Subject: Small six-axis arm for assembly cells

Hello,

We build compact assembly cells and sell them through dealers. We need our own six-axis vertical articulated arm, with a parallel gripper, a pusher and an air set, to pick up small parts, place them and press them home. We expect to sell 400 a year. Cost matters, but this is a mid-priced machine: precision and easy repair come first.

Reach is 602 mm from the first axis to the wrist centre. Payload is 3 kg on the tool flange, hand included, or 50 N in all when it moves slowly with the tool pointing down. From base to flange, the axes must turn ±170°, −64 to 165°, 150° in all, ±190°, ±120° and ±360°, at 435, 348, 348, 422, 422 and 696°/s with 1 kg. They may run slower with more. Repeatability must be within ±0.05 mm. The jaws must open by at least 8 mm.

Two people lift the arm in, so 35 kg is the limit with hand and air set. Between shoulder and elbow, cables included, it must pass a gap 380 mm wide.

It stands upright on a level bench with four M10 threads on a 150 mm square, and two 6 mm dowels 110 mm apart on the line of the front pair. Cell tooling hangs on both sides of the base, on faces 160 mm apart: two M10, 80 mm apart and 180 mm up, with a 6 mm dowel between them and a downward-facing edge at 170 mm. The tool side follows ISO 9409-1-31.5-4-M5.

Our separate controller supplies six 200 V servo axes with 1,200 W in all, and 24 V. Air comes at 6 bar; the hand needs two lines, and we want two spare. The cells are dry and indoors, up to 40 °C. A dealer must be able to change a motor and find the zero again with hand tools.

Regards,
Product management

---

**What the joints must hold**

The worst static case is the arm stretched level. I allow 4 kg for the lower arm, 5.4 kg for the elbow with its air set, 2.3 kg for the forearm and 2 kg for the wrist, centred 130, 260, 430 and 510 mm from J2. That is 39 N m. A 3 kg load 50 mm beyond the flange adds 3 × 9.81 × 0.632 = 19 N m, so J2 holds about 57 N m. With the tool pointing down, 50 N acts at 502 mm, and J2 holds 64 N m, or about 67 N m if the pusher's pad takes the force up to 52 mm further out. J3 sees up to about 23 N m, J4 and J5 about 4 N m, and J6 1.5 N m if the load sits 50 mm off its axis.

Repeatability picks the gearing. One arc minute of backlash at J1 moves the flange, 682 mm out, by 0.2 mm. Planetary gears lose on that alone. I take flat strain wave units with built-in crossed roller bearings: size 25 at J1 and J2, size 17 at J3, size 14 at the wrist. Their continuous limits are 38, 75, 27, 7.7, 7.7 and 4.8 N m, all above the static loads.

The motors are 400, 400, 200, 100, 100 and 50 W. At a rated speed of 3,000 rpm, 400 W is 1.27 N m. Through 100:1, at 65 to 70% efficiency and less drag, that gives about 83 N m at J2. The same sum gives about 40, 38, 12, 12 and 4.9 N m at the others, so the reducers set the limits, not the motors. The required speeds ask for 3,700 rpm at J1 and 5,600 to 5,800 rpm at the others.

J1's reducer is 50:1. Catalogues commonly give 5,600 rpm for size 25 in grease, and there 80:1 would reach 5,600 × 6 / 81 = 415°/s of the 435. The price is peak torque, 69 N m instead of 96, so the stretched arm gathers speed more slowly. But J1 has no weight to hold.

**One beam, with the cables opposite**

A fork with a plate on each side is the obvious lower arm. It would push the cable conduit outward by another plate's depth. With one beam the arm measures 158 mm to the beam's side and about 185 mm to the outermost lead, 343 mm in all. A second 55 mm beam makes that 398 mm, and the gap is 380. So J2 and J3 are overhung from a single beam on the left, and the conduit climbs on the right.

The price is twist. Some 12.7 kg hangs 130 mm from the beam's middle, which is 16 N m. A closed section enclosing about 4,600 mm² carries that at 16,000 / (2 × 4,600 × 2) = 0.9 MPa, taking 2 mm for the thinnest wall. The beam is a 6063 extrusion, 120 × 55 mm with three cells, cut to 359 mm. A casting would need a core for the same closed section. The extrusion also brings two T-grooves for M4 nuts at no extra work.

**Getting fifteen leads through J1**

Five motors' power and encoder leads, the hand's signal lead and four air tubes must pass a joint that turns 340°. A motor in line with J1 would be simplest, but then the bundle has to loop round the outside, where the customer hangs tooling. So J1 has a hollow input shaft. Its motor stands beside it, partly in the pedestal's rear neck, with a 1:1 belt at 57 mm centres. The leads and tubes add up to 175 mm² and enter through a 25 mm bell mouth, 36% full.

J4 and J5 use the same idea, with 14 mm sleeves and 13 mm bell mouths. Four leads pass J4 and two pass J5. The small motors' plugs measure 12 mm over their corners and can't pass beside other leads, so they are fitted after the leads are drawn through. J2, J3 and J6 have no leads through their middles, so their motors sit in line, each on a turned adapter. The four pilots that centre each of these three wave generators have 0.01 mm of play apiece.

Fixed bell mouths keep the leads off the turning parts, and nylon guards keep them off the wrist belts. Between shoulder and elbow the conduit's end fittings swivel. It has 277 mm of free length where the joint ranges ask for 257.

**Stops and brakes**

J2 to J6 have spring-applied brakes. J1 has none: its axis is vertical on a level bench, so gravity can't drive it. J1, J2, J3 and J5 have hard stops a few degrees past their ranges. At J1 a steel pin in a urethane sleeve meets a block at 98 mm radius, so the drive's 69 N m peak puts 700 N on it. The 10.4 mm shank bends fully at 10.4³ / 6 × 345 = 65 N m. Over a 10 mm lever that takes 6.5 kN, so only a crash bends it, and the pin is then replaced. J4 turns through 380° and J6 through 720°, which one fixed stop can't allow, so they rely on the controller.

**Making 400 a year**

The housings are sand castings in A356-T6: pedestal, J1 flange, shoulder, elbow, forearm, wrist and its lid. Milling such hollow shapes from solid wastes most of the block, and die-casting tools are hard to repay at 400 a year. Iron would weigh about 2.7 times as much, and J2 and J3 would have to lift it. Sand casting asks for about 1.1° of draft, 2.5 mm of stock on machined faces, and bosses that run back to the parting.

The outer covers are moulded ABS with 2.5 mm walls, because their deep screw wells and towers don't suit a formed sheet. Sheet pieces are laser cut. Input shafts and hubs are C45, hardened and ground where seals run. Pulleys, sleeves and adapters are turned from 6061. The guards and the cable guide are sintered nylon, which needs no mould.

Motors, reducers, bearings, seals, belts, connectors, gripper and air fittings are bought. A regulator and pressure switch stand on a plate over the elbow. Two air lines work the gripper and two are plugged spares. Each jaw moves 5 mm.

**Assembly and repair**

The J1 gear is built on its flange and lowered into the pedestal; its motor, carrier and belt come in together through the neck. The shoulder is bolted on from inside, through its lid's opening. Then come the beam with both reducers, the elbow, forearm and wrist, the harness and covers, and last the air set and the hand. Belt motors slide 2 mm either way on slotted plates. A 4 mm pin through reamed holes sets the zeros of J1, J2, J3 and J5; J4 and J6 have match marks.

**Check against the brief**

- Reach: met. 100 + 260 + √(240² + 30²) = 602 mm.
- Payload and the 50 N load: static torque met on estimated masses, with the 3 kg centred up to 50 mm from the flange; every reducer is inside its continuous limit. The air union asked for below sets the hand further out: at 100 mm the load puts 3 × 9.81 × 0.18 = 5.3 N m on J4 and J5, still under their 7.7. Stiffness and life are to be tested.
- Speeds with 1 kg: the ratios allow them, but J2 needs 5,800 rpm and passes the 5,600 rpm of its size 25 reducer; to be tested. At 5,600 rpm J2 reaches 336°/s of its 348, missed. An 80:1 reducer would be fast enough, but its continuous limit is 60 N m and J2 holds up to 67. Will the buyer take 336°/s, or must we seek a faster reducer? With more load the controller slows the arm.
- Ranges: the bare joints meet them, with ±170°, −64 to 165°, −90 to 60°, ±190°, ±120° and ±360°. With the gripper's tubes on, J6 is missed: it must stay within half a turn, and J5 within 95° while J6 is turned. A two-passage rotary air union between flange and hand must free both; its mass comes out of the 3 kg. Its make and length are still to be worked out, with an arm that ties its outer ring to the wrist, and a way for the tubes that stays clear at J5's full 120°.
- Repeatability: to be tested.
- Jaw opening: met, 2 × 5 = 10 mm for the 8 asked.
- Mass: met, 29.6 kg of the 35 allowed, with hand and air set.
- Width: about 343 mm as laid out. The loose lead's bulge over J3's travel is to be tested.
- Bench, side tooling and tool flange: met. The foot has four 12 mm holes on a 150 mm square, and two 6 mm dowel holes 110 mm apart in line with the front pair. The side faces are 160 mm apart, each with two M10 threads 80 mm apart and 180 mm up, a 6 mm dowel hole between them and its edge at 170 mm. The flange has four M5 threads on a 31.5 mm circle and a 40 mm pilot.
- Power: the six motors take the controller's 200 V, the brakes and pressure switch its 24 V. The motor ratings add up to 1,250 W, but they don't all work at rating together. The 1,200 W limit is to be tested.
- Air: met, two lines in use and two spare.
- Dry cell at 40 °C: the seals keep grease in, but the arm isn't built for spray. Heating is to be tested.
- Repair: the motors come out with hand tools. J2's and J3's brakes leave with their motors and the arm would fall; J4's and J5's hold through belts, so with a motor or belt off the wrist can drop too. So each arm comes with a prop: a 900 mm post that is clamped to the bench or the cell's frame, a padded fork that locks at any height on it, and straps that tie the arm into the fork. The hand comes off first. Then the fork goes under the elbow for J2's motor, and under the wrist for the motors of J3 to J5 and the wrist belts. The level arm puts 39 / 0.26 = 150 N on it at the elbow. The marks at J4 and J6 are coarser than a pin: an error of 0.1 mm at J4's, 40 mm from its axis, moves the flange 0.2 mm with J5 at 90°. Both joints need a pin or an equally fine gauge, which is still to be worked out. The belts are endless, so changing one means unplugging the leads, taking their plugs off at J4 and J5, and drawing them through its loop. After a full-speed crash at J2 or J3, the dog, stop and screws are renewed.
- Cost: not costed.

**What is still open**

The model below has no union, no prop and no fine zero gauge for J4 and J6, and its J2 has the 100:1 reducer. The three missing items hold up its release; J2's speed waits for the buyer's answer.

design.py (build123d, millimetres) builds the pieces and their assembly, and ends with product, the parts list, where each made piece names the folder of its shop programs. Its other words: bodies: what moves as one, the first standing still; joins: how the copies of a body hold; joints: a tree, each at 0 in the pose drawn; couples: gears, screws, belts and cables; cables: drawn only; order: each copy with the way it comes from, and how far; show: about six seconds of the product at work; stands: false if it is held, hung or bolted down; mounted: what a wall, door or bench holds; slack: loose by nature, but captive; beside: lies by the product; yearly: how many are made in a year; spec: the ratings, loads, sizes and flows of such a product; drives: what moves each axis; tools: tool points with their payload; unit: two parts of one bought reducer or screw. Part 1 of 5:

FILE: design.py
"""Six-axis vertical articulated arm, 602 mm reach and 3 kg payload, with an air set and a gripper."""

from collections import defaultdict
from functools import cache
from math import acos, atan2, cos, degrees, pi, radians, sin, sqrt, tan
from typing import NamedTuple

from build123d import *


# Each link has its own frame: x forward, y to the beam's side, z up, with the lower arm upright and the forearm level.
X, Y, Z = Vector(1, 0, 0), Vector(0, 1, 0), Vector(0, 0, 1)
PITCH = {3: 0.5, 4: 0.7, 5: 0.8, 6: 1, 8: 1.25, 10: 1.5}
CLEARANCE = {3: 3.4, 4: 4.5, 5: 5.5, 6: 6.6}
DRAFT = tan(radians(1.1))  # on cast and moulded walls that look square
STOCK = 2.5  # on cast faces that are machined
PLAY = 0.04  # off a spigot
FINE = 0.01  # off each of the four pilots that centre a motor's wave generator: together they let it stray 0.02
EASY = 0.2  # round a wave washer, or the spigot of a flange that carries a whole drive
TIGHT = 0.05  # on the seat of the J1 stop pin, which hangs by it in the warm shoulder
SLEEVE_TIGHT = {42: 0.06, 23: 0.05}  # on the head of a cable sleeve, by its diameter
BEARING_FIT = 0.01  # a bearing is so tight on its ground shaft, and so free in its housing
LEAD_IN = 0.5
ZERO_D, MARK_WIDTH = 4, 2  # one pin sets the zeros of J1, J2, J3 and J5; J4 and J6 have match marks
COVER_WALL, CAP_EDGE = 2.5, 4
SMALL_WELL, LARGE_WELL = (10, 6.2), (12.4, 7.8)  # tower and well round a cover's M3 and M4 screws


# ---------------------------------------------------------------- holes, screws and seats


class Holes(NamedTuple):
    """Equal holes from their mouths; way points out of the piece. kind: drill, tap, ream or flat."""

    points: list
    way: Vector
    d: float
    depth: float
    kind: str = "drill"
    through: bool = True

    @property
    def drilled(self):
        """Depth of the full drilled diameter."""
        return self.depth + (0 if self.through else {"tap": 1.6 * PITCH.get(self.d, 0), "ream": 0.6}.get(self.kind, 0))

    @property
    def drill(self):
        return round(self.d - {"tap": PITCH.get(self.d, 0), "ream": 0.2}.get(self.kind, 0), 2)


class Bolts(NamedTuple):
    """Equal screws. The points lie on the joint face, way points to the heads, grip is what they clamp."""

    points: list
    way: Vector
    m: int
    length: int
    grip: float
    standard: str = "ISO4762"

    def tapped(self, through=0):
        return Holes(self.points, self.way, self.m, through or self.length - self.grip + 1.6 * PITCH[self.m], "tap", bool(through))

    def clear(self, extra=0):
        return Holes([p + self.way * (self.grip + extra) for p in self.points], self.way, CLEARANCE[self.m], self.grip + extra)

    def sunk(self, d, depth):
        """Counterbores or spot faces for the heads."""
        return Holes([p + self.way * (self.grip + depth) for p in self.points], self.way, d, depth, "flat", False)

    def on(self, plane):
        return self._replace(points=[plane.from_local_coords(p) for p in self.points], way=plane.from_local_coords(self.way) - plane.origin)


class Seat(NamedTuple):
    """A round recess about the plane's z, from top down to floor; an island may stand in it.

    A fitted one has a lead-in, which is on the island if there is one; a snout is an island that leaves it on the recess.
    """

    plane: Plane
    d: float
    top: float
    floor: float
    fitted: bool = False
    island: float = 0
    snout: float = 0
    lead: float = LEAD_IN
    fine: bool = False


class Mark(NamedTuple):
    """A milled match mark or keyseat between two points on its floor; way points out of the piece."""

    ends: list
    way: Vector
    depth: float
    width: float = MARK_WIDTH


def at_x(x, points):
    return [Vector(x, y, z) for y, z in points]


def at_y(y, points):
    return [Vector(x, y, z) for x, z in points]


def at_z(z, points):
    return [Vector(x, y, z) for x, y in points]


def polar(r, angle):
    return r * cos(radians(angle)), r * sin(radians(angle))


def circle(pcd, count, phase=0):
    return [polar(pcd / 2, phase + 360 * k / count) for k in range(count)]


def box(u0, u1, v0, v1):
    return [(u0, v0), (u1, v0), (u1, v1), (u0, v1)]


def both_u(points):
    """The points and their mirror images in u, as one closed run."""
    return [*points, *[(-u, *rest) for u, *rest in reversed(points) if u]]


def both_v(points):
    return [*points, *[(u, -v, *rest) for u, v, *rest in reversed(points) if v]]


def octagon(across):
    return circle(across / cos(pi / 8), 8, 22.5)


def level(axis, height):
    """The plane across X, Y or Z at that height, with (y, z), (x, z) or (x, y) on it; or above a plane."""
    if isinstance(axis, Plane):
        return axis.offset(height)
    return Plane.YZ.offset(height) if axis is X else Plane.XZ.offset(-height) if axis is Y else Plane.XY.offset(height)


def flipped(plane):
    return Plane(plane.origin, plane.x_dir, -plane.z_dir)


# ---------------------------------------------------------------- axes

J2_AHEAD, J2_HEIGHT = 100, 320
LOWER_ARM = 260
ELBOW_OFFSET, FOREARM = 30, 240
WRIST = 80
POSE = dict(J1=75, J2=-3.5, J3=38.5, J4=0, J5=69, J6=0)  # J3 counts from the level forearm
RANGE = dict(J1=(-170, 170), J2=(-64, 165), J3=(-90, 60), J4=(-190, 190), J5=(-120, 120), J6=(-360, 360))
OVERRUN = 2.5  # from the end of a range to its hard stop

BENCH = 11.5  # the height of its face: the anchor screws reach so far into it
FRAME = {"base": Pos(0, 0, BENCH) * Rot(0, 0, 90)}
FRAME["shoulder"] = FRAME["base"] * Rot(0, 0, POSE["J1"]) * Pos(J2_AHEAD, 0, J2_HEIGHT)
FRAME["lower arm"] = FRAME["shoulder"] * Rot(0, POSE["J2"], 0)
FRAME["elbow"] = FRAME["lower arm"] * Pos(0, 0, LOWER_ARM) * Rot(0, POSE["J3"], 0)
FRAME["forearm"] = FRAME["elbow"] * Pos(FOREARM, 0, ELBOW_OFFSET) * Rot(POSE["J4"], 0, 0)
FRAME["wrist"] = FRAME["forearm"] * Rot(0, POSE["J5"], 0)
FRAME["flange"] = FRAME["wrist"] * Pos(WRIST, 0, 0) * Rot(POSE["J6"], 0, 0)

# ---------------------------------------------------------------- drives


class Reducer(NamedTuple):
    """A flat strain wave unit. z runs from the circular spline's face to the flexspline's brim."""

    size: int
    outer: float
    inner: float
    teeth: float
    length: float
    outer_pcd: float
    inner_pcd: float
    count: int
    m: int
    phase: float  # of the inner bolt circle
    outer_phase: float
    cam_width: float
    grams: int

    def inner_bolts(self, length, grip):
        return Bolts(at_z(0, circle(self.inner_pcd, self.count, self.phase)), -Z, self.m, length, grip)

    def outer_bolts(self, length):
        return Bolts(
            at_z(self.length, circle(self.outer_pcd, self.count, self.outer_phase)), -Z, self.m, length, self.length - RING_SETBACK
        )


class Motor(NamedTuple):
    """An AC servo motor with a keyed shaft, tapped at its end. z runs from its flange along the shaft; key and sockets face +x."""

    watts: int
    side: float
    stator: float
    brake: float
    encoder: float
    shaft: float
    reach: float
    pilot: float
    pcd: float
    count: int
    grams: int

    def bolts(self, length):
        return Bolts(at_z(0, circle(self.pcd, self.count, 45)), -Z, 4, length, MOTOR_FLANGE)

    def end_thread(self):
        m = KEYS[self.shaft].screw
        return Holes([Z * self.reach], Z, m, 2 * m + 3, "tap", False)

    def socket(self, lead):
        """Mouth of the power or the encoder socket."""
        power = lead == "power"
        return Vector(
            self.side / 2 + SOCKET_HEIGHT, self.side * (0.19 if power else -0.19),
            -self.stator + 10 if power else -self.stator - self.brake - self.encoder / 2
        )


class Key(NamedTuple):
    """A motor shaft's DIN 6885 key, with its ends from the flange, and its top and the hub's keyway from the axis."""

    width: float
    ends: tuple
    top: float
    keyway: float
    shoulder: float  # of the shaft
    screw: int  # in the shaft's end


class Direct(NamedTuple):
    """A motor in line with its reducer, on an adapter behind the housing's wall."""

    reducer: Reducer
    motor: Motor
    wall: float
    bore: float
    adapter: float
    screw_pcd: float
    screw: tuple
    seal: tuple
    end_washer: str
    end_screw: int

    @property
    def cam_bore(self):
        """The wave generator's seat on the hub is ground in one pass with the seal's land."""
        return self.seal[0]


class WaveWasher(NamedTuple):
    """The spring behind a bearing's outer ring, with its free and fitted heights and its force as fitted."""

    bore: float
    strip: float
    waves: int
    free: float
    fitted: float
    newtons: int


class Hollow(NamedTuple):
    """A hollow input shaft on two bearings, with a belt at its near end and a cable sleeve through it."""

    reducer: Reducer
    bearing: tuple
    bore: float
    sleeve: tuple  # outside, bore and head
    wall: float  # that the sleeve stands in
    pulley: str
    hub_end: float  # z of the pulley's outer face
    flat: float  # length of the two flats for its set screws
    seal: tuple
    snout: float  # how far the far bearing's housing reaches into the flexspline
    cam_bore: float
    cam_hub: tuple  # the wave generator's own: outside, length, and the size of its set screws
    spring: WaveWasher

    @property
    def cam_screws(self):
        _, length, m = self.cam_hub
        return set_screws(self.cam_bore / 2 - SHAFT_FLAT, FLAT_WAYS, CAM_START + self.reducer.cam_width + length / 2, m, m)


class Pulley(NamedTuple):
    """A 3M pulley: hub from z = 0, then its one flange, then the teeth. A belt's two pulleys have their flanges on opposite sides."""

    teeth: int
    width: float
    hub: float
    bore: float
    set_screw: tuple
    neck: float

    @property
    def pitch_r(self):
        return self.teeth * BELT_PITCH / (2 * pi)

    @property
    def tip_r(self):
        return round(self.pitch_r - 0.38, 2)

    @property
    def set_screws(self):
        """On a motor one bears on the key; on a hollow shaft two bear on flats."""
        key, (m, length) = KEYS.get(self.bore), self.set_screw
        tip, ways = (key.top, [X]) if key else (self.bore / 2 - SHAFT_FLAT, FLAT_WAYS)
        return set_screws(tip, ways, self.neck - m, m, length)

    @property
    def groove_r(self):
        """To the centres of the round grooves."""
        return self.tip_r - GROOVE_DEPTH + GROOVE / 2

    @property
    def tip_angle(self):
        """From a groove's middle to the centre of the radius that blends it into the tooth's tip."""
        a, b, c = self.groove_r, self.tip_r - TOOTH_TIP, GROOVE / 2 + TOOTH_TIP
        return degrees(acos((a * a + b * b - c * c) / (2 * a * b)))

    @property
    def length(self):
        return self.neck + PULLEY_FLANGE + self.width


def set_screws(tip, ways, z, m, length):
    return [Bolts([way * tip + Z * z], way, m, length, length, "ISO4026") for way in ways]


def set_threads(screws, hub):
    return [Holes([b.way * (hub / 2) + Z * b.points[0].Z], b.way, b.m, hub / 2 - b.points[0].dot(b.way) + 0.1, "tap") for b in screws]


RING_SETBACK, BRIM, CAM_START = 4, 2, 1
MOTOR_FLANGE, MOTOR_PILOT, SHAFT_SHOULDER, SOCKET_HEIGHT = 6, 2.5, 3, 4.5
SHAFT_FLAT, FLAT_WAYS = 0.3, [X, -Y]
# A wave generator slides onto a location fit, H6/h5, which leaves its flexible bearing its play. A key or two set screws drive it.
CAM_KEY, KEY_SEAT, KEY_WAY = 3, 1.8, 1.4  # DIN 6885, square and as long as the cam is wide; the depths of its grooves in hub and cam
CAM_CLAMP, CAM_COLLAR = 0.2, 0.75  # a hub ends so far short of its cam, which the end washer clamps; the height of a hollow shaft's collar
KEYS = {14: Key(5, (6, 28), 9, 9.3, 17, 5), 8: Key(3, (8.5, 24.5), 5.2, 5.4, 10, 3)}
SOCKETS = {60: (9, 12), 40: (8, 10)}
ADAPTER_THICK, ADAPTER_SPIGOT, CORD, CORD_AT = 10, 8, 1.5, 3
ENTRY_ANGLE, ENTRY_LENGTH = 14, 1.8  # the cone that squeezes an adapter's O-ring as it enters its bore
SEAL_ENTRY = {15: 13.1, 20: 17.7, 25: 22.5, 35: 32}  # DIN 3760: by shaft, the small end of the cone that opens a seal's lip
END_WASHERS = {"Large end washer": (CLEARANCE[5], 30, 5), "Small end washer": (CLEARANCE[3], 20, 3)}
BELT_PITCH, BELT_THICK, GROOVE, GROOVE_DEPTH, TOOTH_TIP = 3, 1.2, 2, 1.2, 0.3  # 3M
PULLEY_FLANGE, BELT_MARGIN = 1, 0.75

SIZE_25 = Reducer(25, 110, 84, 64, 24, 102, 76, 12, 4, 0, 15, 8, 1150)
SIZE_17 = Reducer(17, 80, 59, 43.5, 18, 74, 52, 12, 3, 15, 0, 6, 450)
SIZE_14 = Reducer(14, 70, 49, 35.5, 18, 64, 43, 8, 3, 22.5, 22.5, 6, 340)
MOTORS = {
    "J1": Motor(400, 60, 66, 0, 22, 14, 30, 50, 70, 4, 1200),
    "J2": Motor(400, 60, 66, 29, 22, 14, 30, 50, 70, 4, 1600),
    "J3": Motor(200, 60, 49, 29, 22, 14, 30, 50, 70, 4, 1200),
    "J4": Motor(100, 40, 55, 30, 18, 8, 25, 30, 46, 2, 650),
    "J5": Motor(100, 40, 55, 30, 18, 8, 25, 30, 46, 2, 650),
    "Wrist": Motor(50, 40, 42, 30, 18, 8, 25, 30, 46, 2, 530),
}
DIRECT = {
    "J2": Direct(SIZE_25, MOTORS["J2"], 16, 66, 87, 76, (4, 35), (25, 35, 5), "Large end washer", 16),
    "J3": Direct(SIZE_17, MOTORS["J3"], 14, 45, 79, 70, (4, 16), (25, 35, 5), "Large end washer", 12),
    "J6": Direct(SIZE_14, MOTORS["Wrist"], 10, 36, 55, 48, (3, 16), (15, 24, 5), "Small end washer", 12),
}
# A lip seal lies behind each input bearing but J1's upper one, which the grease can't reach
# The wave washers take up 0.3 either way, the sum of the seats' and shoulders' tolerances, and still press harder than the cams thrust.
J1_HOLLOW = Hollow(
    SIZE_25, (35, 47, 7), 29, (28, 26, 42), 16, "J1 pulley", 70, 17, (35, 42, 4), 0, 38, (46, 6, 4), WaveWasher(41, 0.5, 4, 3.9, 2, 123)
)
WRIST_HOLLOW = Hollow(
    SIZE_14, (20, 27, 4), 16, (15.2, 14, 23), 9.5, "Wrist pulley", -24, 6, (20, 25, 3), 5, 22, (28, 5, 3),
    WaveWasher(22.8, 0.3, 3, 3.2, 1.5, 30)
)
SEAL_GAP, SEAL_LEAD, SLEEVE_LEDGE, SLEEVE_FLARE, SNOUT = 0.5, 0.2, 1, 2.5, 32
SHAFT_PAST = 0.7  # a shaft ends so far behind the seal in a snout, so that its cone has passed the lip
INPUT_WALL = 9  # behind the reducer, at J4 and J5
PULLEYS = {
    "J1 pulley": Pulley(50, 11, 45, 33, (3, 5), 6),
    "J1 motor pulley": Pulley(50, 11, 30, 14, (4, 6), 14),
    "Wrist pulley": Pulley(33, 7.5, 29, 19, (3, 5), 6),
    "Wrist motor pulley": Pulley(33, 7.5, 21, 8, (3, 5), 6),
}
BELTS = {
    "J1": (264, 9, "J1 pulley", "J1 motor pulley"), "J4": (219, 6, "Wrist pulley", "Wrist motor pulley"),
    "J5": (330, 6, "Wrist pulley", "Wrist motor pulley")
}


def belt_centres(joint):
    length, _, large, small = BELTS[joint]
    r1, r2 = PULLEYS[large].pitch_r, PULLEYS[small].pitch_r
    b = length - pi * (r1 + r2)
    return round((b + sqrt(b * b - 8 * (r1 - r2) ** 2)) / 4, 1)


# The reducers' planes, each in the frame of the link that it drives from
J1_FACE, J2_FACE, J3_FACE, J4_FACE, J5_FACE, J6_FACE = 264, 81.5, 87.5, 58, -53, 44
J1_PLANE = Plane((0, 0, J1_FACE), X, -Z)
J2_PLANE = Plane((0, J2_FACE, 0), Z, Y)
J3_PLANE = Plane((0, J3_FACE, 0), Z, Y)
J4_PLANE = Plane((J4_FACE, 0, ELBOW_OFFSET), Z, X)
J5_PLANE = Plane((0, J5_FACE, 0), Z, Y)
J6_PLANE = Plane((J6_FACE, 0, 0), Z, X)
# The same, in the frame of the link that is driven
J1_OUT = Plane((-J2_AHEAD, 0, J1_FACE - J2_HEIGHT), X, -Z)
J3_OUT = Plane((0, J3_FACE, LOWER_ARM), Z, Y)
J4_OUT = Plane((J4_FACE - FOREARM, 0, 0), Z, X)
J6_OUT = Plane((J6_FACE - WRIST, 0, 0), Z, X)

BIG_INNER = SIZE_25.inner_bolts(25, DIRECT["J2"].wall)
BIG_OUTER = SIZE_25.outer_bolts(30)
J3_INNER = SIZE_17.inner_bolts(20, DIRECT["J3"].wall)
J3_OUTER = SIZE_17.outer_bolts(20)
WRIST_INNER = SIZE_14.inner_bolts(12, 5.7)
WRIST_OUTER = SIZE_14.outer_bolts(20)
J6_INNER = SIZE_14.inner_bolts(16, DIRECT["J6"].wall)
WALL_BOLTS = {"J2": BIG_INNER._replace(points=[p for k, p in enumerate(BIG_INNER.points) if k % 3]), "J3": J3_INNER, "J6": J6_INNER}


def adapter_bolts(joint):
    """At J2 they run on through the wall into the circular spline; at J3 and J6 the wall is tapped."""
    drive = DIRECT[joint]
    through = drive.wall if joint == "J2" else 0
    return Bolts(at_z(through - drive.wall, circle(drive.screw_pcd, 4)), -Z, *drive.screw, ADAPTER_THICK + through)


def fine_seats(plane, joint, past):
    """Of a direct drive, bored in line: the circular spline's pilot and the adapter's bore."""
    drive = DIRECT[joint]
    return [Seat(plane, drive.reducer.inner + FINE, 2, 0, True, fine=True), Seat(plane, drive.bore, 0, -drive.wall - past, True, fine=True)]


def seal_floor(hollow):
    """How deep the back of the seal lies, under the mouth of the bearing's seat on the pulley's side."""
    return -hollow.bearing[2] - SEAL_GAP - hollow.seal[2]


def pulley_side_seats(plane, hollow, wall):
    """For a hollow shaft's bearing and its seal, and the shaft's way, from the face at z = 0 down."""
    (d, outer, width), floor = hollow.bearing, seal_floor(hollow)
    return [
        Seat(plane, outer + BEARING_FIT, 0, -width, True), Seat(plane, hollow.seal[1], -width, floor, True, lead=SEAL_LEAD),
        Seat(plane, (d + hollow.seal[1]) // 2, floor, -wall)
    ]


def spring_floor(hollow):
    """The wave washer's seat, from the joint face on the sleeve's side."""
    return hollow.snout - hollow.bearing[2] - hollow.spring.fitted


def snout_seal_floor(hollow):
    return spring_floor(hollow) - SEAL_GAP - hollow.seal[2]


def sleeve_head(hollow):
    """Its two faces, from the joint face: it lies behind the wave washer and, in a snout, behind the seal and the shaft's end."""
    return (snout_seal_floor(hollow) - SHAFT_PAST if hollow.snout else spring_floor(hollow)) - SEAL_GAP, SLEEVE_LEDGE - hollow.wall


def sleeve_side_seats(plane, hollow):
    """For the other bearing with its wave washer, for the seal of a snout, for the sleeve's head, and the cables' way."""
    washer, ledge = spring_floor(hollow), sleeve_head(hollow)[1]
    seal = snout_seal_floor(hollow) if hollow.snout else washer
    return [
        Seat(plane, hollow.bearing[1] + BEARING_FIT, hollow.snout, washer, True),
        *[Seat(plane, hollow.seal[1], washer, seal, True, lead=SEAL_LEAD)] * bool(hollow.snout),
        Seat(plane, hollow.sleeve[2], seal, ledge, True, lead=SEAL_LEAD),
        Seat(plane, hollow.sleeve[1] + 2 * SLEEVE_FLARE + 2, ledge, -hollow.wall - 3)
    ]


def input_seats(plane, top):
    """At J4 and J5: room for the reducer, the lip that pilots its circular spline, the input bearing and its seal."""
    room, lip = SIZE_14.outer + 4, SIZE_14.inner + 6
    return [
        Seat(plane, room, top, 2), Seat(plane, room, 2, 0, island=lip), Seat(plane, SIZE_14.inner + PLAY, 2, 0, True),
        *pulley_side_seats(plane, WRIST_HOLLOW, INPUT_WALL + STOCK)
    ]


def output_seats(plane, top):
    """At J4 and J5: the snout's face, the pilot for the flexspline's brim, and the seats in the snout."""
    face, snout = flipped(plane.offset(SIZE_14.length)), WRIST_HOLLOW.snout
    return [
        Seat(face, SNOUT + 8, snout + STOCK + 0.5, snout), Seat(face, SIZE_14.outer + PLAY, top, 0, True, snout=SNOUT),
        *sleeve_side_seats(face, WRIST_HOLLOW)
    ]


# ---------------------------------------------------------------- belt guards and cable guide


class Guard(NamedTuple):
    """A hood that keeps the leads off a wrist belt. z runs outward from the wall's face, x toward the motor.

    The leads enter the sleeve through its bell mouth, which stands still and is narrower than the sleeve's rim.
    """

    roof: list  # of its inside, in x and z
    hem: list
    bell: float
    first_screw: float  # its angle on the reducer's plane; all three lie between the reducer's screws

    @property
    def bolts(self):
        return Bolts(at_z(-INPUT_WALL, circle(GUARD_PCD, 4, self.first_screw)[:3]), -Z, 3, 8, GUARD_FOOT)


GUARD_WALL, GUARD_FOOT, GUARD_ROOM, GUARD_PCD, GUARD_BRIM = 2, 3, 39, 51, 57
GUARD_GAP, BELL_NARROWER = 1, 1  # from the ends of shaft and sleeve; than the sleeve's bore
GUARD_HEIGHT = GUARD_GAP - WRIST_HOLLOW.hub_end - INPUT_WALL
# J4's ends at the motor's plate, which hides the rest of that belt. J5's steps down with the cheek, and covers the motor's pulley too.
GUARDS = {
    "J4": Guard([(150, GUARD_HEIGHT), (-40, GUARD_HEIGHT)], [(-40, 0), (36.5, 0)], 2, 45),
    "J5": Guard(
        [(150, 10), (60, 10), (30, GUARD_HEIGHT), (-40, GUARD_HEIGHT)],
        [(-40, 0), (21.5, 0), (21.5, -5.5), (63, -5.5), (63, -12), (150, -12)], 4, 0
    ),
}

# ---------------------------------------------------------------- hard stops of J2 and J3

# Stop dogs on the reducers' rings, by their angles from the upright. At J2 the dog meets a block, at J3 two screws' heads.
# They are bare steel and hold the drives' peak torques. The controller brakes before them; after a crash at full speed,
# dog, stop and their screws are renewed and the zero is set again.
DOGS = {"J2": (SIZE_25, -34, 70), "J3": (SIZE_17, -98, -20)}
DOG_WEB, DOG_RIM, DOG_OUT, DOG_IN = 4, 6, {"J2": 8, "J3": 10}, 4.5


def dog_holes(joint):
    reducer, start, end = DOGS[joint]
    return [p for p in reducer.outer_bolts(0).points if start < degrees(atan2(p.Y, p.X)) < end]


def stop_angles(joint, spare=0):
    """Where the dog's two ends stand in the housing when the joint has overrun its range."""
    _, start, end = DOGS[joint]
    low, high = RANGE[joint] if joint == "J2" else [-a for a in reversed(RANGE[joint])]
    return start + low - OVERRUN - spare, end + high + OVERRUN + spare


J2_STOP, J2_STOP_THICK, J2_STOP_SEAT, J2_STOP_PAD = (55.5, 68), 10, 80, box(53, 70, -13, 13)
J2_STOP_HALF = (stop_angles("J2")[0] + 360 - stop_angles("J2")[1]) / 2
J2_STOP_PLANE = Plane((0, J2_STOP_SEAT, 0), at_y(0, [polar(1, stop_angles("J2")[0] - J2_STOP_HALF)[::-1]])[0], Y)
J2_STOP_BOLTS = Bolts(at_z(0, [polar(62, s * J2_STOP_HALF / 2) for s in (1, -1)]), Z, 6, 20, J2_STOP_THICK)
J3_PIN_R, J3_PIN_HEAD = 46, 10
J3_PINS = Bolts(at_y(79, [polar(J3_PIN_R, a)[::-1] for a in stop_angles("J3", degrees(J3_PIN_HEAD / 2 / J3_PIN_R))]), Y, 6, 16, 7)
J3_PIN_THREADS = J3_PINS.tapped(J3_PINS.length - J3_PINS.grip)
J3_SPACER = (6.4, 12, J3_PINS.grip)  # under the stop screws' heads; it stands in a close counterbore, which takes the shear

# Zero pins: the holes in the beam, and their mates with J2 and J3 at zero
J2_ZERO, J3_ZERO = (-52, -40), (52, -15)

# ---------------------------------------------------------------- pedestal

FOOT, FOOT_THICK, FOOT_PITCH, FOOT_SEAT, FOOT_SEAT_HEIGHT = 180, 16, 150, 28, 14
FOOT_RELIEF = box(-35, 35, -10, 8)
SEAT_INSIDE = FOOT / 2 - FOOT_SEAT
# The bolts' seats are milled from the side, so they run out in a radius
FOOT_SEATS = [
    [(s * (SEAT_INSIDE - 6), FOOT_SEAT_HEIGHT, 8), (s * 110, FOOT_SEAT_HEIGHT), (s * 110, 34), (s * (SEAT_INSIDE - 6), 34, 8)]
    for s in (1, -1)
]
COLUMN, COLUMN_WALL, COLUMN_TOP, COLUMN_BORE, COLUMN_RING = 146, 7, 250, 120, 15  # wall, bore and ring
NECK_FACE, NECK_MIDDLE, NECK_WALL = -102, 140, 10
NECK = both_u([(0, 59.2), (40, 60), (62, 82), (62, 198), (40, 220), (0, 220.8)])
PAD, PAD_FACE, PAD_HEIGHT, PAD_EDGE = box(-50, 50, 167, 194), 80, 180, 170
PAD_STEP = box(-62, 62, PAD_EDGE - 22, PAD_EDGE)
BOTTOM_RECESS, BOTTOM_DEPTH, BOTTOM_THICK = 166, 4.5, 1.5
REAR_RIB = both_v([(-60, 16), (-73, 16), (-82, 7), (-82.2, 0)])
ZERO_PIN = -77
STOP_X, STOP_SEAT, STOP_LENGTH, STOP_WIDTH, STOP_STEP, STOP_TAB, STOP_TOP = -94, 219, 16, 40, 19, 10, 31

STOP_PLANE = Plane((STOP_X, 0, STOP_SEAT), X, Z)
STOP_POCKET = box(NECK_FACE - 12, STOP_X + STOP_LENGTH / 2 + 2, -STOP_WIDTH / 2 - 4, STOP_WIDTH / 2 + 4)

FOOT_HOLES = Holes(at_z(0, box(*[s * FOOT_PITCH / 2 for s in (-1, 1, -1, 1)])), -Z, 12, FOOT_THICK + 1)
FOOT_WASHER, SPRING_WASHER = (10.5, 20, 2), (10.2, 18.4, 2.5)
ANCHOR_GRIP = FOOT_SEAT_HEIGHT + FOOT_WASHER[2] + SPRING_WASHER[2]
ANCHORS = Bolts(FOOT_HOLES.points, Z, 10, round(BENCH + ANCHOR_GRIP), ANCHOR_GRIP)
FOOT_DOWELS = Holes(at_z(0, [(75, -55), (75, 55)]), -Z, 6, FOOT_THICK + 1.5, "ream")
EARTH_SEAT, EARTH_FACE = box(46, 64, -10, 26), FOOT / 2 - 1.5  # for the cell's earth strap, on the beam's side of the foot
EARTH_THREAD = Holes(at_y(EARTH_FACE, [(55, 8)]), Y, 5, 10, "tap", False)
PAD_THREADS = {s: Holes(at_y(s * PAD_FACE, [(-40, PAD_HEIGHT), (40, PAD_HEIGHT)]), Y * s, 10, 16, "tap", False) for s in (1, -1)}
PAD_SINKS = {s: [Seat(Plane(p, X, holes.way), holes.d, 0, -2, True, lead=1) for p in holes.points] for s, holes in PAD_THREADS.items()}
PAD_DOWELS = {s: Holes(at_y(s * PAD_FACE, [(0, PAD_HEIGHT)]), Y * s, 6, 10, "ream", False) for s in (1, -1)}
BOTTOM_SEAT = Seat(flipped(Plane.XY), BOTTOM_RECESS, 0, -BOTTOM_DEPTH)
COLUMN_SEAT = Seat(Plane.XY, COLUMN_BORE, COLUMN_TOP, COLUMN_TOP - COLUMN_RING - 1, True)
BOTTOM_BOLTS = Bolts(at_z(BOTTOM_DEPTH, circle(153, 4, 22.5)), -Z, 4, 8, BOTTOM_THICK, "ISO7380")
CLIP_BORE, CLIP_WIDTH, CLIP_STRIP, CLIP_EAR = 25, 12, 1, 20  # the harness's clip on the bottom cover
CLIP_HEIGHT = BOTTOM_DEPTH + CLIP_STRIP + CLIP_BORE / 2
CLIP_BOLT = Bolts(at_z(BOTTOM_DEPTH + 2 * CLIP_STRIP, [(0, CLIP_EAR)]), -Z, 4, 8, BOTTOM_THICK + 2 * CLIP_STRIP, "ISO7380")
FLANGE_BOLTS = Bolts(at_z(COLUMN_TOP, circle(144, 8, 22.5)), Z, 5, 14, 5)
STOP_BOLTS = Bolts(at_z(STOP_SEAT, [(STOP_X, -12.5), (STOP_X, 12.5)]), Z, 6, 20, 11.5)
BOX_SCREWS = both_u([(30, 65), (55.5, 84), (55.5, 196), (30, 215)])
BOX_THICK, BOX_FLANGE = 2, 3
BOX_BOLTS = Bolts(at_x(NECK_FACE, BOX_SCREWS), -X, 4, 10, BOX_FLANGE)
PEDESTAL_ZERO = Holes(at_z(COLUMN_TOP, [(ZERO_PIN, 0)]), Z, ZERO_D, 8, "ream", False)

# J1 flange; what hangs under its rim, and the motor
FLANGE_RIM, FLANGE_TOP, FLANGE_FLOOR, LEG_END = 258, 266, 224, 186  # the motor's pulley runs 5 under the neck's raw roof
FLANGE_LUG = both_v([(-66, 12), (-82, 5)])
LEG = box(-27, 27, 29, 41)
J1_BRIM = flipped(J1_PLANE.offset(SIZE_25.length))
FLANGE_SPOTS = FLANGE_BOLTS.sunk(16, 12)
FLANGE_SEATS = [
    Seat(J1_BRIM, SIZE_25.outer + 2, FLANGE_TOP - J1_BRIM.origin.Z, 3), Seat(J1_BRIM, SIZE_25.outer + PLAY, 3, 0, True),
    *pulley_side_seats(J1_BRIM, J1_HOLLOW, 20)
]
FLANGE_SPIGOT = Seat(flipped(Plane.XY), 190, -FLANGE_FLOOR, -COLUMN_TOP, True, COLUMN_BORE - EASY)
FLANGE_ZERO = Holes(at_z(COLUMN_TOP, [(ZERO_PIN, 0)]), -Z, ZERO_D, 10, "ream")
# A carrier on the legs reaches back to the neck's mouth. There a hex key gets at the screws of the motor's plate, to tension the belt.
CARRIER_THICK, CARRIER_FRONT, CARRIER_NOTCH, CARRIER_WINDOW = 6, 28, 34, (-28, 29)
J1_PLATE_THICK, J1_PLATE_REAR, J1_PLATE_HALF, SLOT_TRAVEL = 4, -99, 46, 4
J1_PLATE = both_v([(-25, J1_PLATE_HALF), (J1_PLATE_REAR, J1_PLATE_HALF), (J1_PLATE_REAR, 32), (-88, 32)])
CARRIER_PLANE = Plane.XY.offset(LEG_END - CARRIER_THICK)
J1_MOTOR = Plane((-belt_centres("J1"), 0, LEG_END - CARRIER_THICK - J1_PLATE_THICK), X, Z)
CARRIER_BOLTS = Bolts(at_z(LEG_END, box(-18, 18, -35, 35)), -Z, 5, 14, CARRIER_THICK)
J1_PLATE_BOLTS = Bolts(at_z(CARRIER_PLANE.origin.Z, box(-90, -78, -39, 39)), -Z, 5, 10, J1_PLATE_THICK)
CARRIER_THREADS = Holes(at_z(0, [(p.X, p.Y) for p in J1_PLATE_BOLTS.points]), -Z, 5, CARRIER_THICK, "tap")
J1_PLATE_THREADS = Holes([p + Vector(J1_MOTOR.origin.X, 0, 0) for p in MOTORS["J1"].bolts(0).points], -Z, 4, J1_PLATE_THICK, "tap")
# The harness enters the J1 sleeve through a guide in the carrier's notch; its bell mouth keeps the leads off the sleeve's rim
GUIDE_PLANE, GUIDE_BRIM, GUIDE_BELOW, GUIDE_BELL, GUIDE_PLAY = Plane.XY.offset(LEG_END), 52, 10, 3, 0.6
GUIDE_BOLTS = Bolts(at_z(0, both_v([(0, 21.5)])), Z, 3, 8, GUARD_FOOT)
GUIDE_THREADS = GUIDE_BOLTS.on(Plane.XY.offset(CARRIER_THICK)).tapped(CARRIER_THICK)

# Connector box. Its sheets lie on planes that look to the rear: u is -y, v is z.
BOX_PLANE = Plane((NECK_FACE, 0, 0), -Y, -X)
BOX_FACE, HOOD_THICK, RIM_THICK, BOX_SLOPE, SHEET_BEND = -157.6, 1.5, 3, 30, 2
BOX_OUTLINE = both_u([(40, 60), (62, 82), (62, 198), (40, 220)])
HOOD_WIDTH, HOOD_HEIGHT, HOOD_CHAMFER = 120, 140, 27
HOOD_FLAT, HOOD_BEND = HOOD_WIDTH / 2 - HOOD_CHAMFER, SHEET_BEND + HOOD_THICK
HOOD_BOTTOM, HOOD_TOP = NECK_MIDDLE - HOOD_HEIGHT / 2, NECK_MIDDLE + HOOD_HEIGHT / 2
HOOD = both_u([
    (HOOD_FLAT, HOOD_BOTTOM, 0), (HOOD_WIDTH / 2, HOOD_BOTTOM + HOOD_CHAMFER, HOOD_BEND),
    (HOOD_WIDTH / 2, HOOD_TOP - HOOD_CHAMFER, HOOD_BEND), (HOOD_FLAT, HOOD_TOP, HOOD_BEND)
])
BOX_FLOOR = box(-10, 0, 1.1 - HOOD_FLAT, HOOD_FLAT - 1.1)
PLATE_PLANE = Plane((BOX_FACE + BOX_THICK, 0, NECK_MIDDLE), -Y, -X)
SLOPE_PLANE = PLATE_PLANE.rotated((0, -BOX_SLOPE, 0))
SLOPE_LENGTH = round(HOOD_HEIGHT / 2 / cos(radians(BOX_SLOPE)), 1)
KNEE = 6.5  # inner radius of the plate's bend
PLATE_UPPER = both_u(
    [(HOOD_WIDTH / 2, -9), (HOOD_WIDTH / 2, HOOD_HEIGHT / 2 - HOOD_CHAMFER, 3), (HOOD_WIDTH / 2 - HOOD_CHAMFER, HOOD_HEIGHT / 2, 3)]
)
PLATE_LOWER = both_u([(HOOD_WIDTH / 2 - HOOD_CHAMFER, -SLOPE_LENGTH, 3), (HOOD_WIDTH / 2, -49.7, 3), (HOOD_WIDTH / 2, 9)])
# The rim that the plate is screwed to
RIM_UPPER = both_u([(58.4, -9), (58.4, 42.3, 3), (32.3, 68.4, 3)])
RIM_LOWER = both_u([(58.4, -20), (58.4, 9)])
RIM_OPENING = both_u([(48, -40), (48, 38, 3), (28, 58, 3)])
PLATE_SCREWS, SLOPE_SCREWS = both_u([(53, 33), (25, 63)]), both_u([(53, -13)])
PLATE_BOLTS = [
    Bolts(at_z(0, points), Z, 3, 5, BOX_THICK).on(plane) for points, plane in ((PLATE_SCREWS, PLATE_PLANE), (SLOPE_SCREWS, SLOPE_PLANE))
]
UNIONS, UNION_HOLE = [(u, v) for v in (15, 35) for u in (15, 38)], 12.2
GROMMET, GROMMET_HOLE = (-27, 24), 19
GLANDS, GLAND_THREAD, GLAND_CABLES = both_u([(30, -42)]), 40, 8
# Place, shell and the ears' reach. Power and signals have connectors of two types, so that neither plug enters the other's
CONNECTOR_AT = (40, 110)
CONNECTORS = {"Connector": ((-CONNECTOR_AT[0], CONNECTOR_AT[1]), (14, 32), 20), "Signal connector": (CONNECTOR_AT, (12, 24), 16)}
CONNECTOR_BOLTS = Bolts(
    at_z(BOX_FLANGE, [(u, v + s * ears) for (u, v), _, ears in CONNECTORS.values() for s in (-1, 1)]), Z, 3, 5, 2
).on(BOX_PLANE)
BOX_WINDOWS = [box(10, 48, 146, 186), box(-35, -1, 142, 157), box(-28, 28, 76, 130)]
BOARD, BOARD_THICK, BOARD_STANDOFF = (54, 50), 1.6, 6
BOARD_AT = (-18, 158)
BOARD_PLANE = Plane(BOX_PLANE.from_local_coords((*BOARD_AT, BOX_FLANGE + BOARD_STANDOFF)), -Y, -X)
BOARD_HOLES = box(-23, 23, -21, 21)
ARM_HEADER, CONTROLLER_HEADER = (0, -9), (0, -18)
BOARD_BOLTS = Bolts(at_z(0, BOARD_HOLES), Z, 3, 6, BOARD_THICK, "ISO7380").on(BOARD_PLANE)
BOARD_POSTS = Holes([p + X * BOARD_STANDOFF for p in BOARD_BOLTS.points], -X, 3, BOX_FLANGE, "tap")
# The earth screws: the first is the supply's own, and each of the others takes two motors' earth cores
EARTHS, LUG_THICK, LUG_REACH = [(-21 + 14 * k, 192) for k in range(4)], 0.8, 15
EARTH_BOLTS = Bolts(at_z(-LUG_THICK, EARTHS), Z, 4, 8, LUG_THICK + BOX_FLANGE)

# ---------------------------------------------------------------- shoulder

SHOULDER_SIDE, SHOULDER_REAR, SHOULDER_FLOOR, SHOULDER_WALL = 73, -173, -47, 5
LID_SLOPE, LID_THICK, LID_RIM = 30, 2, 11
LID_PLANE = Plane((SHOULDER_REAR, 0, -26), X, Z).rotated((0, -LID_SLOPE, 0))
BARREL = [(-25, -60), (25, -60), (60, -25), (60, 25), (25, 60)]
SHOULDER = [
    (SHOULDER_REAR, SHOULDER_FLOOR, 2), (-38, SHOULDER_FLOOR, 6), *[(*p, 9) for p in BARREL], (-28.5, 60, 2), (SHOULDER_REAR, -23.4, 2)
]
# The cored room
SHOULDER_ROOM = [(-168, -41.5, 2), (-15, -41.5), (-6, -55), (23, -55), (55, -23), (55, 23), (23, 55), (-13, 55), (-168, -34.5, 2)]
SHOULDER_PLAN = both_v([(70, 90), (-113, 90), (-183, 20)])
SHOULDER_INSIDE = (-63, 66)
LID = both_v([(156, 72), (49, 72), (1, 30)])
LID_OPENING = both_v([(141.5, 0), (140.3, 61), (56, 61), (13, 24), (12.5, 0)])
LID_SCREWS = both_v([(147, 23), (147, 67.5), (99, 67.5), (53, 67.5), (7, 29)])
LID_BOLTS = Bolts(at_z(0, LID_SCREWS), Z, 3, 8, LID_THICK).on(LID_PLANE)
J1_SKIRT, J1_SWEEP, BIG_BOSS, SIDE_OPENING = 106, 163, 90, 92
SHOULDER_LUG, SHOULDER_PAD = both_v([(-170, 17), (-183, 7), (-183.2, 0)]), (26, (-11, 11))
SHOULDER_ZERO = Holes(at_z(SHOULDER_FLOOR - 1, [(ZERO_PIN - J2_AHEAD, 0)]), -Z, ZERO_D, 11, "ream")
SHOULDER_J2_ZERO = Holes(at_y(SHOULDER_SIDE, [J2_ZERO]), Y, ZERO_D, 6, "ream", False)
SHOULDER_THREADS = Holes(at_x(62, [(-15, 0), (15, 0)]), X, 4, 8, "tap")
# Seats of J1 and J2
SHOULDER_J1 = [
    Seat(J1_OUT, J1_SWEEP, 6, -8, island=J1_SKIRT), Seat(J1_OUT, J1_SKIRT + 10, 6, -1.5, island=BIG_BOSS), Seat(J1_OUT, BIG_BOSS + 2, 6, 2),
    Seat(J1_OUT, SIZE_25.inner + PLAY, 2, 0, True), *sleeve_side_seats(J1_OUT, J1_HOLLOW)
]
SHOULDER_FLOOR_SEAT = Seat(flipped(J1_OUT), DIRECT["J2"].adapter + 1, J1_HOLLOW.wall + 4, J1_HOLLOW.wall)
SHOULDER_J2 = [Seat(J2_PLANE, BIG_BOSS + 8, 5, 2), *fine_seats(J2_PLANE, "J2", STOCK)]
BACK_FACE = {
    j: Seat(flipped(p), DIRECT[j].adapter + 0.6, DIRECT[j].wall + STOCK, DIRECT[j].wall) for j, p in (("J2", J2_PLANE), ("J3", J3_PLANE))
}
J1_PIN_R = 98
J1_PIN_PLANE = Plane((J1_PIN_R - J2_AHEAD, 0, -63), X, -Z)
J1_PIN, J1_PIN_SEAT, J1_PIN_COLLAR, J1_PIN_REACH, J1_PIN_ROOT = 10, (25, 17), (28, 1), 17, 1
J1_PIN_BOSS, J1_PIN_PAD = box(-15.5, 15.5, -26, 26), box(-20, 18, -30, 30)  # outside and inside, long in the way of the blow
J1_BUFFER, BUFFER_GRIP = (J1_PIN, 18, J1_PIN_REACH - J1_PIN_COLLAR[1] - J1_PIN_ROOT), 0.4
J1_PIN_HOLE = Holes([J1_PIN_PLANE.origin], -Z, J1_PIN_SEAT[0], J1_PIN_SEAT[1] + 5, "ream")
J2_STOP_THREADS = J2_STOP_BOLTS.on(J2_STOP_PLANE).tapped(J2_STOP_SEAT - SHOULDER_INSIDE[1])
SIDE_COVER = [*BARREL, (-24, 60), (-58, 40), (-58, -27)]
SIDE_COVER_PLAN = [(70, -60), (70, -78), (28, -83, 70), (-10, -100), (-70, -100), (-70, -60)]
SIDE_COVER_END = [(-60, 70), (-75, 70), (-100, 14), (-100, -12), (-76, -70), (-60, -70)]
SIDE_COVER_BOLTS = Bolts(at_y(-SHOULDER_SIDE, [(54, 22), (54, -22), (22, -54), (-22, -54), (-52, 23), (22, 54)]), -Y, 3, 10, 4)

# Conduit collars and elbows
COLLAR, COLLAR_THICK, COLLAR_CORNER, COLLAR_NECK, COLLAR_LENGTH, COLLAR_THREAD, COLLAR_HOLE = 56, 10, 68, 48, 31, 36, 32
COLLAR_BOLTS = Bolts(at_z(0, box(-20, 20, -20, 20)), Z, 4, 12, 5.5)
LOWER_COLLAR = Plane((-90, -SHOULDER_SIDE, -15), X, -Y)
COLLAR_WAY = Seat(LOWER_COLLAR, COLLAR_HOLE, 0, -11, True)
CONDUIT, CONDUIT_BORE, CONDUIT_AXIS, CONDUIT_BEND, CONDUIT_NUT = 42, 30, 37.5, 28, (58, 34, 64)
LOWER_SWIVEL, UPPER_SWIVEL = 32, -28

# ---------------------------------------------------------------- lower arm

BEAM_FACE, BEAM_BELOW, BEAM_ABOVE, BEAM_RECESS = 103, 57, 42, 2.5
BEAM = both_u([(60, 0, 4), (60, 25, 15), (30, 55, 15)])
BEAM_CELLS = [
    both_u([(24, 10), (13, 48)]), *[[(s * u, v) for u, v in ((28.5, 10), (55, 10), (55, 24), (35, 44), (18.5, 44))] for s in (1, -1)]
]
T_GROOVE, T_GROOVE_AT = both_u([(3.65, 49.9), (3.65, 53.4), (2.1, 53.4), (2.1, 56)]), 16.5  # for M4 square nuts
CAP_SCREWS = both_u([(54.5, 5.5), (27, 49)])
CAP_BOLTS = Bolts(at_z(0, CAP_SCREWS), Z, 3, 12, 5)
CAP_PLANES = [Plane((0, BEAM_FACE, LOWER_ARM + BEAM_ABOVE), X, Z), Plane((0, BEAM_FACE, -BEAM_BELOW), -X, -Z)]
CAP = [BEAM[0][:2], *BEAM[1:-1], BEAM[-1][:2]]
CAP_SIDE = [(-70, -10), (70, -10), (70, 4), (26, 30), (5, 30), (-20, 10, 55), (-70, 10)]
CAP_END = [(-8, -10), (65, -10), (65, 3.5), (25, 31), (9, 31), (-8, -7)]
CAP_FACET = [(60, 25, 10), (30, 55, 10), (25, 25, 30)]
BEAM_SEATS = [Seat(flipped(p.offset(r.length)), r.outer + PLAY, BEAM_RECESS, 0, True) for p, r in ((J2_PLANE, SIZE_25), (J3_OUT, SIZE_17))]
BEAM_THREADS = [bolts.tapped(10 - BEAM_RECESS) for bolts in (BIG_OUTER.on(J2_PLANE), J3_OUTER.on(J3_OUT))]
BEAM_ZEROS = Holes(at_y(BEAM_FACE, [J2_ZERO, (J3_ZERO[0], LOWER_ARM + J3_ZERO[1])]), -Y, ZERO_D, 36, "ream")

# ---------------------------------------------------------------- elbow

ELBOW_FRONT, ELBOW_PARTING, ELBOW_WALL, ELBOW_EDGE, SEAM_GAP = 69, -42, 5, 8, 0.4
ELBOW_END = [(82, -52), (82, 119), (-8, 119), (-64, 48), (-64, -42), (-8, -52)]
ELBOW_SIDE = [(-70, -70), (35, -70), (ELBOW_FRONT, -22), (ELBOW_FRONT, 130), (-70, 130)]
ELBOW_FACET = [(-40, 82, 119), (ELBOW_FRONT, 81, 0), (ELBOW_FRONT, 62, 119)]
BEHIND_SEAM = [(-200, 150), (ELBOW_PARTING, 150), (ELBOW_PARTING, 80), (42, -9), (42, -150), (-200, -150)]
# Seats of J3 and J4, and the J4 motor's mount
J3_BOSS, J4_CUP, BOSS = 64, 84, 12

ELBOW_J3 = [Seat(J3_PLANE, 122, 7, -5, island=J3_BOSS), Seat(J3_PLANE, J3_BOSS + 2, 7, 2), *fine_seats(J3_PLANE, "J3", STOCK)]
ELBOW_ZERO = Holes(at_y(81, [J3_ZERO]), Y, ZERO_D, 6, "ream", False)
ELBOW_MARK = Mark(at_x(ELBOW_FRONT - 1, [(0, -5), (0, -22)]), X, 1)
ELBOW_J4 = input_seats(J4_PLANE, ELBOW_FRONT - J4_FACE)
J4_BACK = Seat(flipped(J4_PLANE), 60, INPUT_WALL + STOCK, INPUT_WALL)
TENSION_THICK, TENSION_EARS = 4, 36
TENSION_PLATE = both_u([(7, -41), (21, -22), (21, 22), (7, 41)])
TENSION_THREADS = Holes(at_z(0, circle(MOTORS["J4"].pcd, 4, 45)), -Z, 4, TENSION_THICK, "tap")
J4_BELT_ANGLE, J4_POSTS = 59, 35
J4_ALONG = Vector(0, *polar(1, J4_BELT_ANGLE))
J4_MOTOR = Plane(Vector(J4_POSTS - TENSION_THICK, 0, ELBOW_OFFSET) + J4_ALONG * belt_centres("J4"), -J4_ALONG, X)
J4_PLATE_BOLTS = Bolts(at_z(TENSION_THICK, [(0, -TENSION_EARS), (0, TENSION_EARS)]), -Z, 4, 10, TENSION_THICK).on(J4_MOTOR)
# The cover's screws: place, x of the boss in the casting, length of the standoff
COVER_POSTS = [((65, 102), -44, 40), ((70, 36), -44, 20), ((70, -40), -44, 20), ((0, -35.5), 36, 100), ((-20, 80), 36, 100)]
POST_BLOCKS = [
    (box(59, 78, 96, 114.5), -26), (box(64, 78, 30, 42), -29), (box(64, 78, -47.5, -34), -26), (box(-6, 6, -48, -29.5), 58),
    (box(-26, -14, 74, 86), ELBOW_FRONT)
]
POST_BOLTS = Bolts([Vector(x, *at) for at, x, _ in COVER_POSTS], -X, 4, 6, 0)
ELBOW_COVER_BOLTS = Bolts([Vector(x - length, *at) for at, x, length in COVER_POSTS], -X, 4, 8, COVER_WALL)
ELBOW_SPOTS = [J3_PINS._replace(grip=0).sunk(J3_SPACER[1] + 0.1, 4), J4_PLATE_BOLTS._replace(grip=0).sunk(16, 3), POST_BOLTS.sunk(10, 3)]
COVER_EDGE = 6
COVER_SIDE = [(70, 119.6), (-58, 118.2, 200), (-110, 105), (-110, 43), (-94, 6, 110), (-87, -33, 30), (-67, -50.6), (70, -52.3)]
COVER_PLAN = [(70, 83.2), (-58, 81.7, 140), (-110, 66), (-110, 1), (-76, -22, 120), (16, -56, 150), (70, -66)]
COVER_END = [(95, 135), (4.6, 135), (-75, 34), (-75, -40), (30, -58.8), (95, -58.8)]
# The hand panel follows the draft of the cover's side
PANEL_THICK, PANEL_LEAN, PANEL_BOSS = 4, 0.7, 41
PANEL_PLANE = Plane((-36, -57, 5), X, -Y).rotated((0, 0, -PANEL_LEAN))
PANEL = [(-37, -37, 36), (77, -37, 2), (77, -33, 1), (89, -33, 8), (89, 33, 8), (77, 33, 1), (77, 37, 2), (-37, 37, 36)]
PANEL_NOTCH = both_v([(100, 29.8), (-20, 28.6), (-29, 20)])
PANEL_SEAT = box(66, 90, -34, 34)
PANEL_BOLTS = Bolts(at_z(0, [(83.5, -26), (83.5, 26)]), Z, 4, 10, PANEL_THICK).on(PANEL_PLANE)
PANEL_COVER_BOLTS = Bolts(at_z(PANEL_THICK, [(-33, 0), (21, 33), (71, 33), (71, -33)]), Z, 3, 6, COVER_WALL)
UPPER_COLLAR = PANEL_PLANE.offset(PANEL_THICK)
# Each of the air block's four ports has a push-in elbow on either side.
# Its tongue reaches through a window in the panel, so that a spanner gets at the inner elbows' hexagons
AIR_BLOCK, AIR_BLOCK_THICK, AIR_WINDOW = box(29, 85, -17, 1), 9, box(36.8, 77.2, -13.2, -2.8)
AIR_TONGUE, TONGUE_PLAY = PANEL_THICK + 0.5, 0.3
HAND_FITTINGS, FITTING_THREAD, FITTING_STUD, FITTING_AXIS, FITTING_REACH = [(42 + 10 * k, -8) for k in range(4)], 5, 3.5, 10, 19
FITTING_MOUTH = Plane((0, FITTING_REACH, FITTING_AXIS), X, Y)
AIR_PORTS = Holes(at_z(AIR_BLOCK_THICK, HAND_FITTINGS), Z, FITTING_THREAD, AIR_BLOCK_THICK + AIR_TONGUE, "tap")
AIR_BLOCK_BOLTS = Bolts(at_z(0, [(33, -8), (81, -8)]), Z, 3, 12, AIR_BLOCK_THICK)
OUTLETS, INLETS = [-Y, -Y, Y, Y], [-X, Y, Y, Y]  # the ways the elbows point; the two spare lines are turned clear of the socket's plug
HAND_SOCKET, SOCKET_THREAD = (42, 19), 12
PANEL_THREADS = [
    PANEL_COVER_BOLTS.tapped(PANEL_THICK),
    *[bolts.on(Plane.XY.offset(PANEL_THICK)).tapped(PANEL_THICK) for bolts in (COLLAR_BOLTS, AIR_BLOCK_BOLTS)]
]
# Accessory pad on the elbow's sloping face
SLOPE = Vector(0, ELBOW_END[2][0] - ELBOW_END[3][0], ELBOW_END[2][1] - ELBOW_END[3][1]).normalized()
PAD_PLANE = Plane(Vector(49, *ELBOW_END[2]) - SLOPE * 26, X, X.cross(SLOPE)).offset(1.5)
ELBOW_PAD = box(-8, 8, -15, 15)
ACCESSORY_THICK, BRACKET_THICK = 2, 4
BRACKET_BOLTS = Bolts(at_z(0, [(0, -10), (0, 10)]), Z, 4, 10, BRACKET_THICK).on(PAD_PLANE)
ADAPTER_THREADS = Holes(at_y(J3_FACE - DIRECT["J3"].wall, circle(DIRECT["J3"].screw_pcd, 4)), -Y, 4, 12, "tap")
# The pad under the elbow is a milled flat: a raised one wouldn't leave the sand
UNDER_PAD, UNDER_PAD_PLANE, UNDER_PAD_THICK = box(-7, 7, -17, 17), Plane((34, 36, -49), X, -Z), 6.5
ELBOW_THREADS = Bolts(at_z(0, both_v([(0, 10)])), Z, 4, 0, 0).on(UNDER_PAD_PLANE).tapped(UNDER_PAD_THICK)

# ---------------------------------------------------------------- forearm

ROOT_FACE, ROOT_TOP, ROOT_SIDE, CHEEK, CHEEK_SEAM, WEB, ROOT_WALL = -169, 59.5, 38, -39, -56, -45.5, 4.5
CHEEK_OUTLINE = [(-110, -40, 100), (52, -57.9, 51), (52, 46.8, 51), (-90, 62, 100)]
ROOT_OUTLINE = [(-118, -40), (-82, -19), (-87, 5, 45), (-78, 36), (-99, 62)]
ROOT_BOTTOM, CHEEK_TOP = CHEEK_OUTLINE[0][1], CHEEK_OUTLINE[-1][1]
# Under the covers: rooms, seats of J4 and J5, the J5 motor's mount and the stop
ROOT_INSIDE = -154.5
CHEEK_POCKET = [(-157, -34.5), (-110, -34.5), (-58, -40), (-58, 52), (-92, 56), (-157, 56)]
WEB_WINDOW = box(-154, -92, -10.5, 40)
J5_BOSS = 58
J5_MOTOR_HEIGHT = 11
J5_MOTOR = Plane((-round(sqrt(belt_centres("J5") ** 2 - J5_MOTOR_HEIGHT**2), 1), WEB, J5_MOTOR_HEIGHT), Z, -Y)
J5_PLATE = Plane(J5_MOTOR.origin, X, -Y)
J5_PLATE_BOLTS = Bolts(at_z(0, [(0, -TENSION_EARS), (0, TENSION_EARS)]), Z, 4, 10, TENSION_THICK).on(J5_PLATE)
PLATE_SEAT = box(J5_MOTOR.origin.X - 25, J5_MOTOR.origin.X + 25, -32.5, 54.5)
FOREARM_J4 = output_seats(J4_OUT, J4_OUT.origin.X + SIZE_14.length - ROOT_FACE)
FOREARM_J5 = input_seats(J5_PLANE, CHEEK - J5_FACE)
J5_BACK = Seat(flipped(J5_PLANE), J5_BOSS + 4, INPUT_WALL + STOCK, INPUT_WALL)
J5_STOP_R, J5_STOP_AT, J5_STOP_PIN, J5_SLOT, J5_SLOT_DEPTH = 44, 225, (6, 14), 8, 5
J5_SLOT_HALF = RANGE["J5"][1] + OVERRUN - round(degrees((J5_SLOT - J5_STOP_PIN[0]) / 2 / J5_STOP_R), 1)
J5_ZERO, CHEEK_LUG = (0, 49), both_u([(13, 44), (5, 54.5)])
FOREARM_ZERO = Holes(at_y(CHEEK, [J5_ZERO]), Y, ZERO_D, 8, "ream", False)
FOREARM_MARK = Mark(at_x(ROOT_FACE + 4, [(0, ROOT_BOTTOM - 3), (0, ROOT_BOTTOM + 1.5)]), -X, 4)
FOREARM_PADS = [[(-155, z), (-149, z + s * 7), (-120, z + s * 7), (-114, z)] for z, s in ((CHEEK_TOP - 1, 1), (ROOT_BOTTOM + 1, -1))]
FOREARM_THREADS = [
    Holes(at_z(pad[1][1], [(-144.5, -51), (-124.5, -51)]), Z * s, 4, 5, "tap", False) for pad, s in zip(FOREARM_PADS, (1, -1))
]
TOP_LID, TOP_WINDOW = box(-167, -101, -18, 37), box(-152, -114, -8, 24)
TOP_SEAT = box(-180, -90, -19, 50)
TOP_LID_BOLTS = Bolts(at_z(ROOT_TOP, box(-161, -107, -12, 25)), Z, 3, 6, 1.5, "ISO7380")
LONG_COVER_SCREWS = [(-162.5, 55.5), (-79, 54.5), (-21, 48), (45.5, -6), (-33, -42), (-90, -36), (-162.5, -33.5)]
LONG_COVER_BOLTS = Bolts(at_y(CHEEK_SEAM, LONG_COVER_SCREWS), -Y, 3, 12, 6)
LONG_COVER_EDGE = 8
LONG_COVER_STEPS = [(-30, 0.6), (-66, -0.3), (-90, -28)]
LONG_COVER_PLAN = [(ROOT_FACE - 0.5, -30), (ROOT_FACE + 0.5, -80), (-118, -82, 150), (-50, -93, 150), (70, -93), (70, -30)]
SHORT_COVER_SCREWS = [(-162, 54), (-86, 35), (-120, -33)]
SHORT_COVER_BOLTS = Bolts(at_y(ROOT_SIDE, SHORT_COVER_SCREWS), Y, 3, 10, 4)
SHORT_COVER_TOP = 80
SHORT_COVER_FACETS = [
    [(-99, 80, -20), (-99, 80, 60), (-80, 48, 0)], [(-122, 80, 58), (-163, 80, 10), (-165, 47, 58)],
    [(-165, 80, -12), (-99, 80, -12), (-165, 54, -39)]
]

# ---------------------------------------------------------------- wrist

WRIST_FRONT, WRIST_SIDE, WRIST_SEAM, WRIST_LID_TOP, WRIST_FLOOR, WRIST_WALL = 38, -37, 32, 45, -25.5, 4
WRIST_BACK, WRIST_HALF = -76, 44
WRIST_PLAN = [(60, 60), (-90, 60), (-90, -6), (-56, -40), (60, -40)]
WRIST_LUG = [(-13, 42), (-5, 53.5), (5, 53.5), (13, 42)]
WRIST_SCREWS = both_v([(32.5, 38.5), (-24, 38.5), (-69.5, 19)])
WRIST_LID_BOLTS = Bolts(at_y(WRIST_SEAM, WRIST_SCREWS), Y, 3, 10, 4.5)
WRIST_PLATE, WRIST_WINDOW = box(-41, 11, -32, 32), box(-31, 1, -22, 22)
WRIST_PLATE_BOLTS = Bolts(at_y(WRIST_LID_TOP, box(-36, 6, -27, 27)), Y, 3, 6, 1.5)
WRIST_ZERO = Holes(at_y(WRIST_SEAM, [J5_ZERO]), Y, ZERO_D, 19, "ream")
# Seats of J5 and J6
WRIST_J5 = output_seats(J5_PLANE, J5_FACE + SIZE_14.length - WRIST_SIDE)
